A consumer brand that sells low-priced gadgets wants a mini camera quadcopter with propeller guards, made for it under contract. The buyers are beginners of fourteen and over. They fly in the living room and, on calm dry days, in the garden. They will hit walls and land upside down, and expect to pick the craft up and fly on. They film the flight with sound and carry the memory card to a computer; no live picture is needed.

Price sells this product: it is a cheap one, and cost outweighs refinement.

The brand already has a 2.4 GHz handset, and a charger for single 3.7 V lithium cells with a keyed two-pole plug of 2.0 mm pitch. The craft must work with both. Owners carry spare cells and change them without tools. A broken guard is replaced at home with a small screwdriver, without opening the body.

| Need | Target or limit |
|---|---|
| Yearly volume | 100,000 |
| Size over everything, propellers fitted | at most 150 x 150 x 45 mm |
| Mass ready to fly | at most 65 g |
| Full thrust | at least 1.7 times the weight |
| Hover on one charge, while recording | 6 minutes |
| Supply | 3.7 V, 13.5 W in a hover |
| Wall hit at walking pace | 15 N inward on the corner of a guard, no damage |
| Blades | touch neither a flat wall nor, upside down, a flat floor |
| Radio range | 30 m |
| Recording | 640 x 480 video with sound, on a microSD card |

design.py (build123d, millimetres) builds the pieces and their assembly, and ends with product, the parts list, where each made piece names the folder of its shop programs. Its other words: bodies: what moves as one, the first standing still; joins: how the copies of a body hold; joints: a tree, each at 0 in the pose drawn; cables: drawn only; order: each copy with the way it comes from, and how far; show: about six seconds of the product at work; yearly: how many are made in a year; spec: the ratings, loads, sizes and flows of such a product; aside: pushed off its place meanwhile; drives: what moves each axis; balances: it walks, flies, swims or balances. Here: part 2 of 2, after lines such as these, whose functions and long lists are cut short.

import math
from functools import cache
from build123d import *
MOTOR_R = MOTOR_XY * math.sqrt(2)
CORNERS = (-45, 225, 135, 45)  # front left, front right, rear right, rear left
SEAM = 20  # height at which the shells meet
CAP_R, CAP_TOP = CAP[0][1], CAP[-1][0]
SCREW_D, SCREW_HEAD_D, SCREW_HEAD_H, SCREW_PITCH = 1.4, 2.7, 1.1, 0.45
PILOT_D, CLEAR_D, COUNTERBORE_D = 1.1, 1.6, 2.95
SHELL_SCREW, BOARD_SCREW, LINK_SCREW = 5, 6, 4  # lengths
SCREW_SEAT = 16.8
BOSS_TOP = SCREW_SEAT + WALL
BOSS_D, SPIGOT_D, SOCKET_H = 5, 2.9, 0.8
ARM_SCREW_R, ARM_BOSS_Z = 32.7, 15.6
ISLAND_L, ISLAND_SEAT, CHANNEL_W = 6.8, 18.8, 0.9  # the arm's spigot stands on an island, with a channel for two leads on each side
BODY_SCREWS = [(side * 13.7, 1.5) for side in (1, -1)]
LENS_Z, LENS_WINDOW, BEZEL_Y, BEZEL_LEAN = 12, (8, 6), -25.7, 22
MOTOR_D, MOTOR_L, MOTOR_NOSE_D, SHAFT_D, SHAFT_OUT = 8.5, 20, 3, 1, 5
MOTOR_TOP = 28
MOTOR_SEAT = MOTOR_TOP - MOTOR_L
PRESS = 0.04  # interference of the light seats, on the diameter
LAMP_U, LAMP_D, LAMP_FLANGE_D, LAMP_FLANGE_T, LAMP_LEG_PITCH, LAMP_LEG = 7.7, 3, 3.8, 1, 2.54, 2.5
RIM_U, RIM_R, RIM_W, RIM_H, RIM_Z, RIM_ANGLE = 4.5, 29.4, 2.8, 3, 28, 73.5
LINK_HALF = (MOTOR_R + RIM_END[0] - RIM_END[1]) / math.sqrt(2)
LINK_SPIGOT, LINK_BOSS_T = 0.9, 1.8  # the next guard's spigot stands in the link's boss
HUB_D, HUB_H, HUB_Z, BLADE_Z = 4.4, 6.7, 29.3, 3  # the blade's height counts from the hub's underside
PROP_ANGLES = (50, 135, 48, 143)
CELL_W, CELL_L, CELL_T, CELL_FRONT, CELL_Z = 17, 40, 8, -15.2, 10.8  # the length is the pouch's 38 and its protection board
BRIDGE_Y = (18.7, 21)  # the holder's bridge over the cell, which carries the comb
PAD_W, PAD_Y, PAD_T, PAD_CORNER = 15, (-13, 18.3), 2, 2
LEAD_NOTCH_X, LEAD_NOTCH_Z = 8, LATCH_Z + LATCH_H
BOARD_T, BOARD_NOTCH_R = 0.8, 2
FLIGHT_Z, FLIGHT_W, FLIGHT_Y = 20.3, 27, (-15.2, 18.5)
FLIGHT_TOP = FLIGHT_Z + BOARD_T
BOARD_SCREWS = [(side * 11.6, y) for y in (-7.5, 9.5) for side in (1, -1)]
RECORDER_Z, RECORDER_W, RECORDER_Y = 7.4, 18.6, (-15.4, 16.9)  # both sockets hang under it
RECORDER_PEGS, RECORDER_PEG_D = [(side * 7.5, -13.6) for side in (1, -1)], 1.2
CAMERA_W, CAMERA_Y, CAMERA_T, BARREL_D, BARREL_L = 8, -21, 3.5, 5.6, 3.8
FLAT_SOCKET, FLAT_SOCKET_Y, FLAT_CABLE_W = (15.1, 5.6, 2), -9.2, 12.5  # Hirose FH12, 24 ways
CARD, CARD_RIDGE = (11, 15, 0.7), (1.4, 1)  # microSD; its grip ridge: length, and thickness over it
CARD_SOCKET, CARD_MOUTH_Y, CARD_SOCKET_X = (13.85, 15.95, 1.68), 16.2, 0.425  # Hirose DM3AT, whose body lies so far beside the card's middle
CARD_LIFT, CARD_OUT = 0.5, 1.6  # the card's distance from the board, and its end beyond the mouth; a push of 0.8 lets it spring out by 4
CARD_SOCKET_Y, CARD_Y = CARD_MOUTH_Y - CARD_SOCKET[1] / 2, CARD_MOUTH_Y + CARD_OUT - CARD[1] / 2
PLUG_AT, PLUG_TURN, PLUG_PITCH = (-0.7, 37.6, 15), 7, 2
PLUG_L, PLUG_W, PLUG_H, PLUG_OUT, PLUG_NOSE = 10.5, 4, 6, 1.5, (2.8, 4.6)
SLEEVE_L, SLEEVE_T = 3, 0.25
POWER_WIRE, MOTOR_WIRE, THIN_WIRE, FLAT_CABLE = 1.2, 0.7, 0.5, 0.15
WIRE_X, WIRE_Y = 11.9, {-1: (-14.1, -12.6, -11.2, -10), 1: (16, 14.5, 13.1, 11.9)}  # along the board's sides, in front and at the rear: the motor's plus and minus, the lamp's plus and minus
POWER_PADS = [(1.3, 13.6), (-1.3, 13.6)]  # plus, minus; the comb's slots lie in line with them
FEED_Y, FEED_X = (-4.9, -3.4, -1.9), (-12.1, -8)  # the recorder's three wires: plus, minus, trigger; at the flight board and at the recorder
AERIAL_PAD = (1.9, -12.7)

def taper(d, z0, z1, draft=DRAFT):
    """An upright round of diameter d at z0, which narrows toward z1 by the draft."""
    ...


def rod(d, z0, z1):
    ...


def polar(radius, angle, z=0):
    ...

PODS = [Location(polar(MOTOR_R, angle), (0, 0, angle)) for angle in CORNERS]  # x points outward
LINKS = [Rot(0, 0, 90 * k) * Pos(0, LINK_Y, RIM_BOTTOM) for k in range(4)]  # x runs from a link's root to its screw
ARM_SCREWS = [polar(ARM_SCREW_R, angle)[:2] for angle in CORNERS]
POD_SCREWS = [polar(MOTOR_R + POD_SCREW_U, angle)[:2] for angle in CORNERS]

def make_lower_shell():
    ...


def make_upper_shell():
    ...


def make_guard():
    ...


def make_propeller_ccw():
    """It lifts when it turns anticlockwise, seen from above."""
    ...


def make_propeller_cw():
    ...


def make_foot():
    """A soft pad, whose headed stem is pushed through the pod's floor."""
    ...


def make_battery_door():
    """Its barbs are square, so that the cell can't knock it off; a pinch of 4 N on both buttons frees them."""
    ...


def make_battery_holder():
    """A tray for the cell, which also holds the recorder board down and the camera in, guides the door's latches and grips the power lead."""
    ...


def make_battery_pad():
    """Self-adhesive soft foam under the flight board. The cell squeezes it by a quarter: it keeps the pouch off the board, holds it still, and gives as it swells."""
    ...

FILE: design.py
# ---- Boards

def make_flight_board():
    with BuildPart() as board:
        with BuildSketch():
            with Locations((0, sum(FLIGHT_Y) / 2)):
                RectangleRounded(FLIGHT_W, FLIGHT_Y[1] - FLIGHT_Y[0], 1)
            with Locations(*BODY_SCREWS):
                Circle(BOARD_NOTCH_R, mode=Mode.SUBTRACT)
            with Locations(*BOARD_SCREWS):
                Circle(CLEAR_D / 2, mode=Mode.SUBTRACT)
        extrude(amount=BOARD_T)
    return board.part


def make_recorder_board():
    with BuildPart() as board:
        with BuildSketch():
            with Locations((0, sum(RECORDER_Y) / 2)):
                RectangleRounded(RECORDER_W, RECORDER_Y[1] - RECORDER_Y[0], 1.5)
            with Locations(*RECORDER_PEGS):
                Circle(RECORDER_PEG_D / 2 + 0.1, mode=Mode.SUBTRACT)
        extrude(amount=BOARD_T)
    return board.part


# ---- Bought parts

def make_motor():
    """The can; its front face lies on z = 0."""
    with BuildPart() as can:
        add(rod(MOTOR_D, -MOTOR_L, 0))
        fillet(can.edges().group_by(Axis.Z)[-1], 0.4)
        add(rod(MOTOR_NOSE_D, 0, 0.5))
        add(rod(MOTOR_D - 1, -MOTOR_L, 0.4 - MOTOR_L), mode=Mode.SUBTRACT)  # the brush cap lies inside the rim
        with PolarLocations(2.9, 2, 70):
            add(rod(1.1, -1.5, 0), mode=Mode.SUBTRACT)  # vents
        add(rod(SHAFT_D + 0.06, 2 - MOTOR_L, 0.5), mode=Mode.SUBTRACT)
    return can.part


def make_motor_shaft():
    with BuildPart() as shaft:
        add(rod(SHAFT_D, 3 - MOTOR_L, SHAFT_OUT))
        chamfer(shaft.edges().group_by(Axis.Z)[-1], 0.1)
    return shaft.part


def make_lamp():
    """A 3 mm LED with clipped legs; the top of its flange lies on z = 0."""
    with BuildPart() as lamp:
        add(rod(LAMP_D, 0, CAP_TOP - SEAM - 0.1))
        fillet(lamp.edges().group_by(Axis.Z)[-1], LAMP_D / 2 - 0.1)
        add(rod(LAMP_FLANGE_D, -LAMP_FLANGE_T, 0))
        with GridLocations(0, LAMP_LEG_PITCH, 1, 2):
            add(rod(0.5, -LAMP_FLANGE_T - LAMP_LEG, -LAMP_FLANGE_T))
    return lamp.part


def make_screw(length):
    """A cross-recessed pan head tapping screw; the head bears on z = 0."""
    with BuildPart() as screw:
        add(rod(SCREW_HEAD_D, 0, SCREW_HEAD_H))
        fillet(screw.edges().group_by(Axis.Z)[-1], 0.5)
        add(rod(SCREW_D, -length, 0))
        chamfer(screw.edges().group_by(Axis.Z)[0], 0.3)
        with BuildSketch(Plane.XY.offset(SCREW_HEAD_H)):
            Rectangle(1.5, 0.4)
            Rectangle(0.4, 1.5)
        extrude(amount=-0.7, mode=Mode.SUBTRACT)
    return screw.part


def make_battery():
    """A pouch cell along y from its front end, with the protection board under tape at its rear."""
    with BuildPart() as cell:
        Box(CELL_W, CELL_L, CELL_T, align=(Align.CENTER, Align.MIN, Align.MIN))
        fillet(cell.edges().filter_by(Axis.Y), 2)
        fillet(cell.faces().sort_by(Axis.Y)[0].edges(), 1)
    return cell.part


def make_camera():
    """Sensor board, lens holder and barrel; it looks along z from the holder's front face."""
    with BuildPart() as camera:
        Box(CAMERA_W, CAMERA_W, CAMERA_T, align=(Align.CENTER, Align.CENTER, Align.MAX))
        add(rod(BARREL_D, 0, BARREL_L))
        chamfer(camera.edges().sort_by(Axis.Z)[-1], 0.4)
        add(taper(2.6, BARREL_L, BARREL_L - 0.5, 45), mode=Mode.SUBTRACT)  # the lens lies at the bottom of this hood
    return camera.part


def make_camera_socket():
    """A flip-lock socket for the camera's flat cable, open toward -y."""
    with BuildPart() as socket:
        Box(*FLAT_SOCKET, align=(Align.CENTER, Align.CENTER, Align.MIN))
        with Locations((0, -FLAT_SOCKET[1] / 2, 0.45)):
            Box(FLAT_CABLE_W + 0.1, 3.5, 0.5, align=(Align.CENTER, Align.MIN, Align.MIN), mode=Mode.SUBTRACT)
    return socket.part


def make_card_socket():
    """A push-push socket for a microSD card, open toward +y, about the card's middle line."""
    with BuildPart() as socket:
        with Locations((-CARD_SOCKET_X, 0)):
            Box(*CARD_SOCKET, align=(Align.CENTER, Align.CENTER, Align.MIN))
        with Locations((0, CARD_Y - CARD_SOCKET_Y, CARD_LIFT)):
            Box(CARD[0], CARD[1], CARD[2] - PRESS, align=(Align.CENTER, Align.CENTER, Align.MIN), mode=Mode.SUBTRACT)
    return socket.part


def make_memory_card():
    """microSD, 15 x 11 x 1."""
    with BuildPart() as card:
        with BuildSketch():
            RectangleRounded(*CARD[:2], 0.6)
        extrude(amount=CARD[2])
        with Locations((0, CARD[1] / 2)):
            Box(CARD[0] - 1.4, *CARD_RIDGE, align=(Align.CENTER, Align.MAX, Align.MIN))
    return card.part


def make_battery_plug():
    """The hood on the battery's lead, along x from the end where the wires go in."""
    with BuildPart() as plug:
        Box(PLUG_L / 2, PLUG_W - 0.8, PLUG_H - 1, align=(Align.MIN, Align.CENTER, Align.CENTER))
        with Locations((PLUG_L / 2 - 0.5, 0)):
            Box(PLUG_L / 2 + 0.5, PLUG_W, PLUG_H, align=(Align.MIN, Align.CENTER, Align.CENTER))
        chamfer(plug.edges().filter_by(Axis.X), 0.3)
        with Locations((PLUG_L, 0)):
            Box(PLUG_L / 2, PLUG_NOSE[0] - PRESS, PLUG_NOSE[1] - PRESS, align=(Align.MAX, Align.CENTER, Align.CENTER), mode=Mode.SUBTRACT)
    return plug.part


def make_power_plug():
    """The plug on the flight board's lead, in the coordinates of the hood that it enters."""
    with BuildPart() as plug:
        with Locations((PLUG_L / 2, 0)):
            Box(PLUG_L / 2 + PLUG_OUT, *PLUG_NOSE, align=(Align.MIN, Align.CENTER, Align.CENTER))
        chamfer(plug.faces().sort_by(Axis.X)[0].edges(), 0.3)
    return plug.part


def make_plug_sleeve():
    """Heat-shrink tube over the tail of the power plug and its two leads, in the same coordinates."""
    steps = [(PLUG_L + 0.2, *PLUG_NOSE), (PLUG_L + PLUG_OUT + 0.2, *PLUG_NOSE), (PLUG_L + 0.2 + SLEEVE_L, POWER_WIRE + 0.8, PLUG_PITCH + POWER_WIRE + 0.4)]
    with BuildPart() as sleeve:
        for more, mode in ((2 * SLEEVE_T, Mode.ADD), (-PRESS, Mode.SUBTRACT)):
            for x, width, height in steps:
                with BuildSketch(Plane.YZ.offset(x)):
                    RectangleRounded(width + more, height + more, max(more, 0.05))
            loft(ruled=True, mode=mode)
    return sleeve.part


# ---- Places

ROTORS = [Location(polar(MOTOR_R, corner, HUB_Z), (0, 0, angle)) for corner, angle in zip(CORNERS, PROP_ANGLES)]
PLUG = Location(PLUG_AT, (0, 0, PLUG_TURN))
FROM_BELOW, HANGING = Rot(180, 0, 0), Rot(0, 180, 0)

if __name__ == "__main__":
    guard, foot, motor, shaft, lamp = make_guard(), make_foot(), make_motor(), make_motor_shaft(), make_lamp()
    propeller_cw, propeller_ccw = make_propeller_cw(), make_propeller_ccw()
    shell_screw, board_screw, link_screw = make_screw(SHELL_SCREW), make_screw(BOARD_SCREW), make_screw(LINK_SCREW)
    assembly = Compound(children=[
        Location() * make_lower_shell(),  # Lower shell-1
        Location() * make_upper_shell(),  # Upper shell-1
        Location() * make_battery_door(),  # Battery door-1
        Location() * make_battery_holder(),  # Battery holder-1
        *[place * guard for place in PODS],  # Guard
        *[place * foot for place in PODS],  # Foot
        *[place * Pos(0, 0, MOTOR_TOP) * motor for place in PODS],  # Motor
        *[place * Pos(0, 0, MOTOR_TOP) * shaft for place in PODS],  # Motor shaft
        ROTORS[0] * propeller_cw,  # Front propeller CW-1
        ROTORS[1] * propeller_ccw,  # Front propeller CCW-1
        ROTORS[2] * propeller_cw,  # Rear propeller CW-1
        ROTORS[3] * propeller_ccw,  # Rear propeller CCW-1
        *[place * Pos(LAMP_U, 0, SEAM) * lamp for place in PODS[:2]],  # Front lamp
        *[place * Pos(LAMP_U, 0, SEAM) * lamp for place in PODS[2:]],  # Rear lamp
        Pos(0, 0, FLIGHT_Z) * make_flight_board(),  # Flight board-1
        Pos(0, 0, RECORDER_Z) * make_recorder_board(),  # Recorder board-1
        Pos(0, CARD_SOCKET_Y, RECORDER_Z) * HANGING * make_card_socket(),  # Card socket-1
        Pos(0, CARD_Y, RECORDER_Z - CARD_LIFT) * HANGING * make_memory_card(),  # Memory card-1
        Pos(0, FLAT_SOCKET_Y, RECORDER_Z) * HANGING * make_camera_socket(),  # Camera socket-1
        Location((0, CAMERA_Y, LENS_Z), (90, 0, 0)) * make_camera(),  # Camera-1
        Pos(0, CELL_FRONT, CELL_Z) * make_battery(),  # Battery-1
        Pos(0, 0, FLIGHT_Z - PAD_T) * make_battery_pad(),  # Battery pad-1
        PLUG * make_battery_plug(),  # Battery plug-1
        PLUG * make_power_plug(),  # Power plug-1
        PLUG * make_plug_sleeve(),  # Plug sleeve-1
        *[Pos(x, y, SCREW_SEAT) * FROM_BELOW * shell_screw for x, y in POD_SCREWS + ARM_SCREWS + BODY_SCREWS],  # Shell screw
        *[Pos(x, y, FLIGHT_TOP) * board_screw for x, y in BOARD_SCREWS],  # Board screw
        *[place * Pos(LINK_HALF, 0, -LINK_BOSS_T) * FROM_BELOW * link_screw for place in LINKS],  # Link screw
    ])


# ---- Wiring

def wire(d, colour, *points):
    """A wire through points on the frame; each point is a place and the way that the wire runs there."""
    return {"d": d, "finish": f"{colour} plastic", "through": [["frame", [round(v, 2) for v in at], [round(v, 2) for v in way]] for at, way in points]}


def seen_from(place, *points):
    """Points that are given about a place, in the frame."""
    return [((place * Pos(at)).position, (Rot(*place.orientation) * Pos(way)).position) for at, way in points]


def onto_pad(d, x, y):
    """The end of a lead that comes over the flight board's side and lies on a pad."""
    side = math.copysign(1, x)
    return [((at, y, FLIGHT_TOP + d / 2), (-side, 0, 0)) for at in (side * FLIGHT_W / 2, x)]


def arm_wires(pod, colours):
    """The leads of one motor and one lamp. One pair lies in each channel beside the arm's island; both rise in the arm's root, and come over the board's side."""
    boss_u, across, along = ARM_SCREW_R - MOTOR_R, math.copysign(1, pod.position.X), int(math.copysign(1, pod.position.Y))
    side, pads = across * along, WIRE_Y[along]
    channel = lambda v, z: [((boss_u + u, v * (SPIGOT_D + CHANNEL_W) / 2, z), (-1, 0, 0)) for u in (ISLAND_L / 2 - 0.8, 0.8 - ISLAND_L / 2)]
    wires = []
    for k, colour in enumerate(colours):
        v = side * (1 - 2 * k)
        wires.append(wire(MOTOR_WIRE, colour, *seen_from(
            pod, ((0.3, v * 0.9, MOTOR_SEAT + 0.4), (-0.7, 0, -0.7)), ((-2.6, v * 0.7, MOTOR_SEAT - 1.4), (-1, 0, 0)), ((-4.7, v * 0.5, MOTOR_SEAT + 0.3), (-0.3, 0, 1)),
            ((-6.3 + 0.6 * k, v * 0.5, 14), (-0.5, 0, 0.85)), *channel(side, BOSS_TOP + 0.5 + k * MOTOR_WIRE), ((-21.5, side * (1.2 - 0.6 * k), 19.2 + 0.7 * k), (-1, 0, 0.4))),
            *onto_pad(MOTOR_WIRE, across * WIRE_X, pads[k])))
        z = BOSS_TOP + 0.4 + k * THIN_WIRE
        wires.append(wire(THIN_WIRE, ("red", "black")[k], *seen_from(
            pod, ((LAMP_U, -v * LAMP_LEG_PITCH / 2, z), (-1, 0, 0)), ((5.1, -side * (1.9 - 2.2 * k), z), (-0.5, -side * 0.85, 0)), ((3.6, -side * 3.8, z), (-0.7, -side * 0.7, 0)), ((0, -side * 5.2, z), (-1, 0, 0)),
            ((-3.7, -side * 3.7, z), (-0.7, side * 0.7, 0)), ((-7, -side * 1.6, z), (-1, 0, 0)), *channel(-side, z), ((-23, -side * (0.5 + 0.9 * k), 19.8 + 0.5 * k), (-1, 0, 0.4))),
            *onto_pad(THIN_WIRE, across * WIRE_X, pads[2 + k])))
    return wires


def power_wires(k, colour):
    """One pole from the cell to the plug and from the plug to the flight board, through the notches of the door and the comb."""
    pole, z, (pad_x, pad_y) = (k - 0.5) * PLUG_PITCH, LEAD_NOTCH_Z + 1 + 1.5 * k, POWER_PADS[k]
    hood, plug, sleeve = seen_from(PLUG, *[((x, 0, pole), (1, 0, 0)) for x in (0, PLUG_L + PLUG_OUT, PLUG_L + SLEEVE_L)])
    return [wire(POWER_WIRE, colour, ((-6.5, CELL_FRONT + CELL_L, z - 0.8), (-0.4, 0.9, 0.1)), ((-10.6, 26.4, z), (-0.9, 0.4, 0)), ((-14 + k, 31, 16 + k), (0.1, 1, -0.2)), ((-8, 36, PLUG_AT[2] + pole), (1, 0.35, 0)), hood),
            wire(POWER_WIRE, colour, plug, sleeve, ((17.3 - 0.3 * k, 34.6, 14.6 + 2.2 * k), (-0.1, -1, 0.1)), ((10.4, 26.6, z), (-0.9, -0.3, 0.2)), ((5.6 - 1.4 * k, 25.2 + 0.9 * k, 19.5 + 1.9 * k), (-0.8, -0.4, 0.4 - 0.2 * k)),
                 *[((pad_x, y, FLIGHT_TOP + POWER_WIRE / 2), FRONT) for y in (BRIDGE_Y[1], pad_y)])]


def feed_wire(y, colour):
    """One of the recorder's wires: up the right flank, with slack, and over the flight board's side."""
    return wire(THIN_WIRE, colour, ((FEED_X[1], y, RECORDER_Z + BOARD_T + THIN_WIRE / 2), (-1, 0, 0)), ((-10.6, y, 10.4), (-0.2, 0, 1)), ((-11, y, 14), (-0.3, 0, 1)),
                ((-14.4, y, 17.6), (-0.5, 0, 0.85)), ((-15, y, 19.8), UP), *onto_pad(THIN_WIRE, FEED_X[0], y))


def numbered(name, count, first=1):
    return [f"{name}-{k}" for k in range(first, first + count)]


ROTOR_NAMES = ["front left rotor", "front right rotor", "rear right rotor", "rear left rotor"]
ROTOR_SENSES = (-1, 1, -1, 1)
PROPELLERS = ["Front propeller CW-1", "Front propeller CCW-1", "Rear propeller CW-1", "Rear propeller CCW-1"]
LAMPS = numbered("Front lamp", 2) + numbered("Rear lamp", 2)
MOTOR_NAME = "coreless motor 8.5 x 20, shaft 1, 3.7 V, 46000 rpm, two of each hand"
UP, DOWN, BACK, FRONT = [0, 0, 1], [0, 0, -1], [0, 1, 0], [0, -1, 0]
PLUG_ASIDE = {name: [0, 0, -10] for name in ("Power plug-1", "Plug sleeve-1")}  # the plug hangs on its lead
WHITE_ABS = {"material": "ABS", "finish": "white plastic"}


def screw_entry(length):
    return {"bought": f"tapping screw 1.4 x {length}, pan head, cross recess", "material": "steel", "finish": "nickel", "grams": 0.08,
            "threads": [{"male": True, "d": SCREW_D, "pitch": -SCREW_PITCH, "from": [0, 0, 0], "to": [0, 0, -length]}]}


def spin(turns, seconds, extra=(0, 0, 0, 0)):
    return {"move": {name: sense * 360 * (turns + more) for name, sense, more in zip(ROTOR_NAMES, ROTOR_SENSES, extra)}, "seconds": seconds, "steady": True}


product = {
    "name": "Mini camera quadcopter with propeller guards",
    "yearly": 100000,
    "pieces": {
        "Lower shell": {"folder": "lower_shell", **WHITE_ABS},
        "Upper shell": {"folder": "upper_shell", **WHITE_ABS},
        "Battery door": {"folder": "battery_door", **WHITE_ABS},
        "Battery holder": {"folder": "battery_holder", **WHITE_ABS},
        "Guard": {"folder": "guard", **WHITE_ABS},
        "Foot": {"folder": "foot", "material": "TPE", "finish": "#a6aaae plastic"},
        "Front propeller CW": {"folder": "propeller_cw", "material": "PP", "finish": "#ff6a13 plastic"},
        "Front propeller CCW": {"folder": "propeller_ccw", "material": "PP", "finish": "#ff6a13 plastic"},
        "Rear propeller CW": {"folder": "propeller_cw", "material": "PP", "finish": "black plastic"},
        "Rear propeller CCW": {"folder": "propeller_ccw", "material": "PP", "finish": "black plastic"},
        "Battery pad": {"folder": "battery_pad", "material": "foam", "finish": "black foam"},
        "Flight board": {"folder": "flight_board", "material": "FR4", "finish": "green"},
        "Recorder board": {"folder": "recorder_board", "material": "FR4", "finish": "red"},
        "Motor": {"bought": MOTOR_NAME, "material": "steel, nickel plated", "finish": "nickel", "grams": 4.8},
        "Motor shaft": {"bought": MOTOR_NAME, "material": "stainless steel", "finish": "steel", "grams": 0.14},
        "Front lamp": {"bought": "LED lamp 3 mm, white, 20 mA", "material": "epoxy", "finish": "#efe6a8 plastic", "grams": 0.1},
        "Rear lamp": {"bought": "LED lamp 3 mm, red, clear lens, 20 mA", "material": "epoxy", "finish": "clear", "grams": 0.1},
        "Camera": {"bought": "camera module OV2640, JPEG output, 8 x 8, with lens and 24-way flat cable, 2.8 V 0.14 W", "material": "plastic", "finish": "black plastic", "grams": 0.4},
        "Camera socket": {"bought": "flat cable socket, 24 ways, 0.5 pitch, flip lock, Hirose FH12-24S-0.5SH", "material": "plastic", "finish": "#d9cfb4 plastic", "grams": 0.2},
        "Card socket": {"bought": "microSD socket, push-push, Hirose DM3AT-SF-PEJM5", "material": "stainless steel", "finish": "steel", "grams": 0.4},
        "Memory card": {"bought": "microSD card 2 GB", "material": "plastic", "finish": "black plastic", "grams": 0.25},
        "Battery": {"bought": "lithium polymer pouch cell 801738, 3.7 V, 380 mAh, 25 C, with protection board and leads, 8 x 17 x 40 overall", "material": "foil pouch, lithium polymer", "finish": "silver foil", "grams": 9.5},
        "Battery plug": {"bought": "two-pole plug hood 51006, 2.0 pitch, keyed", "material": "nylon", "finish": "white plastic", "grams": 0.2},
        "Power plug": {"bought": "two-pole plug 51005, 2.0 pitch, keyed", "material": "nylon", "finish": "white plastic", "grams": 0.15},
        "Plug sleeve": {"bought": "heat-shrink tube 6.4, 2:1", "material": "polyolefin", "finish": "black rubber", "grams": 0.02},
        "Shell screw": screw_entry(SHELL_SCREW),
        "Board screw": screw_entry(BOARD_SCREW),
        "Link screw": screw_entry(LINK_SCREW),
    },
    "bodies": {"frame": ["Lower shell-1"], **{name: [f"Motor shaft-{k + 1}", PROPELLERS[k]] for k, name in enumerate(ROTOR_NAMES)}},
    "joins": [
        *[[f"Motor-{k + 1}", "Lower shell-1", "press"] for k in range(4)],
        *[[PROPELLERS[k], f"Motor shaft-{k + 1}", "press"] for k in range(4)],
        *[[f"Foot-{k + 1}", "Lower shell-1", "snap"] for k in range(4)],
        ["Battery door-1", "Lower shell-1", "snap"],
        ["Battery pad-1", "Flight board-1", "glue"],
        ["Card socket-1", "Recorder board-1", "solder"],
        ["Camera socket-1", "Recorder board-1", "solder"],
        ["Memory card-1", "Card socket-1", "press"],
        ["Power plug-1", "Battery plug-1", "press"],
        ["Plug sleeve-1", "Power plug-1", "press"],
    ],
    "joints": [{"name": name, "type": "hinge", "on": "frame", "moves": name, "at": polar(MOTOR_R, corner, MOTOR_TOP), "axis": UP} for name, corner in zip(ROTOR_NAMES, CORNERS)],
    # Rated and peak are the motor's, and so is the speed, at rated torque. Its propeller asks 0.7 mN m at 17,500 rpm to hover,
    # and holds it to about 24,000 rpm at full throttle: 1.3 mN m and 27 g of thrust, 1.9 times the weight in all.
    "drives": [{"joint": name, "by": [f"Motor-{k + 1}", f"Motor shaft-{k + 1}"], "rated": 0.001, "peak": 0.003, "speed": 35000 * 6, "brake": False} for k, name in enumerate(ROTOR_NAMES)],
    "balances": True,
    # Rails. Cell, 3.7 V, 3.7 A in a hover, 8 A at full throttle: red and black leads and the tail plug to J1 of the flight board; pulling the plug cuts all power.
    #   The cell's protection board is its fuse. It has no thermistor, and is charged outside the craft.
    #   All current returns through the shunt R15, which the controller reads. It holds the sum to 8 A, so that only one motor at a time draws its peak of 3.9 A,
    #   and it stops all four when a jammed rotor lifts the current by 1 A over the throttle's for 0.3 s.
    #   3.0 V, 40 mA from U4 of the flight board: controller, gyro and receiver, whose wire aerial lies in the nose.
    #   3.3 V, 180 mA from U3 of the recorder board: its controller, microphone and card; from that, 2.8 V and 1.2 V from U4 and U5 for the camera (flat cable).
    # Motors, 1.9 A each at full throttle: MOSFETs Q1 to Q4 with freewheel diodes, on J2 to J5, by two leads in each arm. They have no brakes or encoders.
    # Lamps, 15 mA each: MOSFET Q5 and a resistor each, by two thin leads in each arm.
    # Recorder: plus, minus and trigger from J6 of the flight board, down the right side of the battery holder.
    "cables": [
        *[w for pod, sense in zip(PODS, ROTOR_SENSES) for w in arm_wires(pod, ("red", "blue") if sense < 0 else ("white", "black"))],
        *power_wires(0, "red"),
        *power_wires(1, "black"),
        *[feed_wire(y, colour) for y, colour in zip(FEED_Y, ("red", "black", "yellow"))],
        wire(FLAT_CABLE, "orange", ((0, CAMERA_Y + CAMERA_T - 0.1, LENS_Z - CAMERA_W / 2), DOWN), ((0, RECORDER_Y[0] - 0.5, RECORDER_Z - 1.3), BACK),
             *[((0, y, RECORDER_Z - 0.7), BACK) for y in (FLAT_SOCKET_Y - FLAT_SOCKET[1] / 2, FLAT_SOCKET_Y + 0.6)]),
        wire(THIN_WIRE, "grey", ((*AERIAL_PAD, FLIGHT_TOP), (0, -0.5, 0.85)), ((4.5, -19, 23), (0, -1, -0.1)), ((0, -27, 21.5), (-1, 0, 0)), ((-4.5, -18, 23), (-0.1, 1, 0.1))),
    ],
    "order": [
        {"put": ["Lower shell-1"]},
        {"put": numbered("Foot", 4), "from": DOWN, "travel": 6},
        *[{"put": [f"Motor-{k}", f"Motor shaft-{k}"], "from": UP, "travel": 16} for k in range(1, 5)],
        {"put": LAMPS, "from": UP, "travel": 10},  # the leads of motors and lamps are laid in the arms' channels
        {"group": "recorder", "steps": [{"put": ["Recorder board-1"]}, {"put": ["Card socket-1", "Camera socket-1"], "from": DOWN, "travel": 5}]},
        {"put": ["Camera-1", "@recorder"], "from": UP, "travel": 22},  # the flat cable is plugged in and the three wires are soldered on beforehand, in the open
        {"put": ["Battery holder-1"], "from": UP, "travel": 22},
        {"group": "flight board", "steps": [{"put": ["Flight board-1"]}, {"put": ["Battery pad-1"], "from": DOWN, "travel": 5}]},
        {"put": ["@flight board"], "from": UP, "travel": 10},
        {"put": numbered("Board screw", 4), "from": UP, "travel": 10},  # then all leads are laid on their marked pads, and soldered from above
        {"group": "power lead", "steps": [{"put": ["Power plug-1"]}, {"put": ["Plug sleeve-1"], "from": polar(1, PLUG_TURN), "travel": 4}]},
        {"put": ["@power lead"], "from": BACK, "travel": 10},
        {"put": ["Upper shell-1"], "from": UP, "travel": 22},
        {"put": numbered("Shell screw", 6, 5), "from": DOWN, "travel": 22},
        {"group": "guard ring", "steps": [
            {"put": ["Guard-1"]},
            *[{"put": [name], "from": UP, "travel": 20} for name in numbered("Guard", 2, 2)],
            {"put": ["Guard-4"], "from": polar(1, CORNERS[3]), "travel": 40},  # over one link and under the other rim
            {"put": numbered("Link screw", 4), "from": DOWN, "travel": 10}]},
        {"put": ["@guard ring"], "from": UP, "travel": 22},  # it comes off again from outside, and leaves motors, lamps and leads where they are
        {"put": numbered("Shell screw", 4), "from": DOWN, "travel": 22},
        {"put": ["Memory card-1"], "from": BACK, "travel": 25},
        {"put": ["Battery-1"], "from": BACK, "travel": 50, "aside": PLUG_ASIDE},
        {"put": ["Battery door-1"], "from": BACK, "travel": 20, "aside": PLUG_ASIDE},
        {"put": PROPELLERS, "from": UP, "travel": 10},
        {"put": ["Battery plug-1"], "from": polar(-1, PLUG_TURN), "travel": 8},
    ],
    "show": [{"light": True, "seconds": 0.5}, spin(1, 1.5), spin(6, 2), spin(10, 2, (2, 0, 2, 0))],
    "spec": {"grams": 51, "size": [135, 135, 37], "volts": 3.7, "watts": 13.5, "run_hours": 0.1,
             "loads": [{"on": "Guard-1", "newtons": 15, "way": polar(-1, CORNERS[0]), "at": polar(MOTOR_R + RIM_U + RIM_R + RIM_W / 2, CORNERS[0], RIM_Z)}]},  # a bump on a wall at walking pace
}
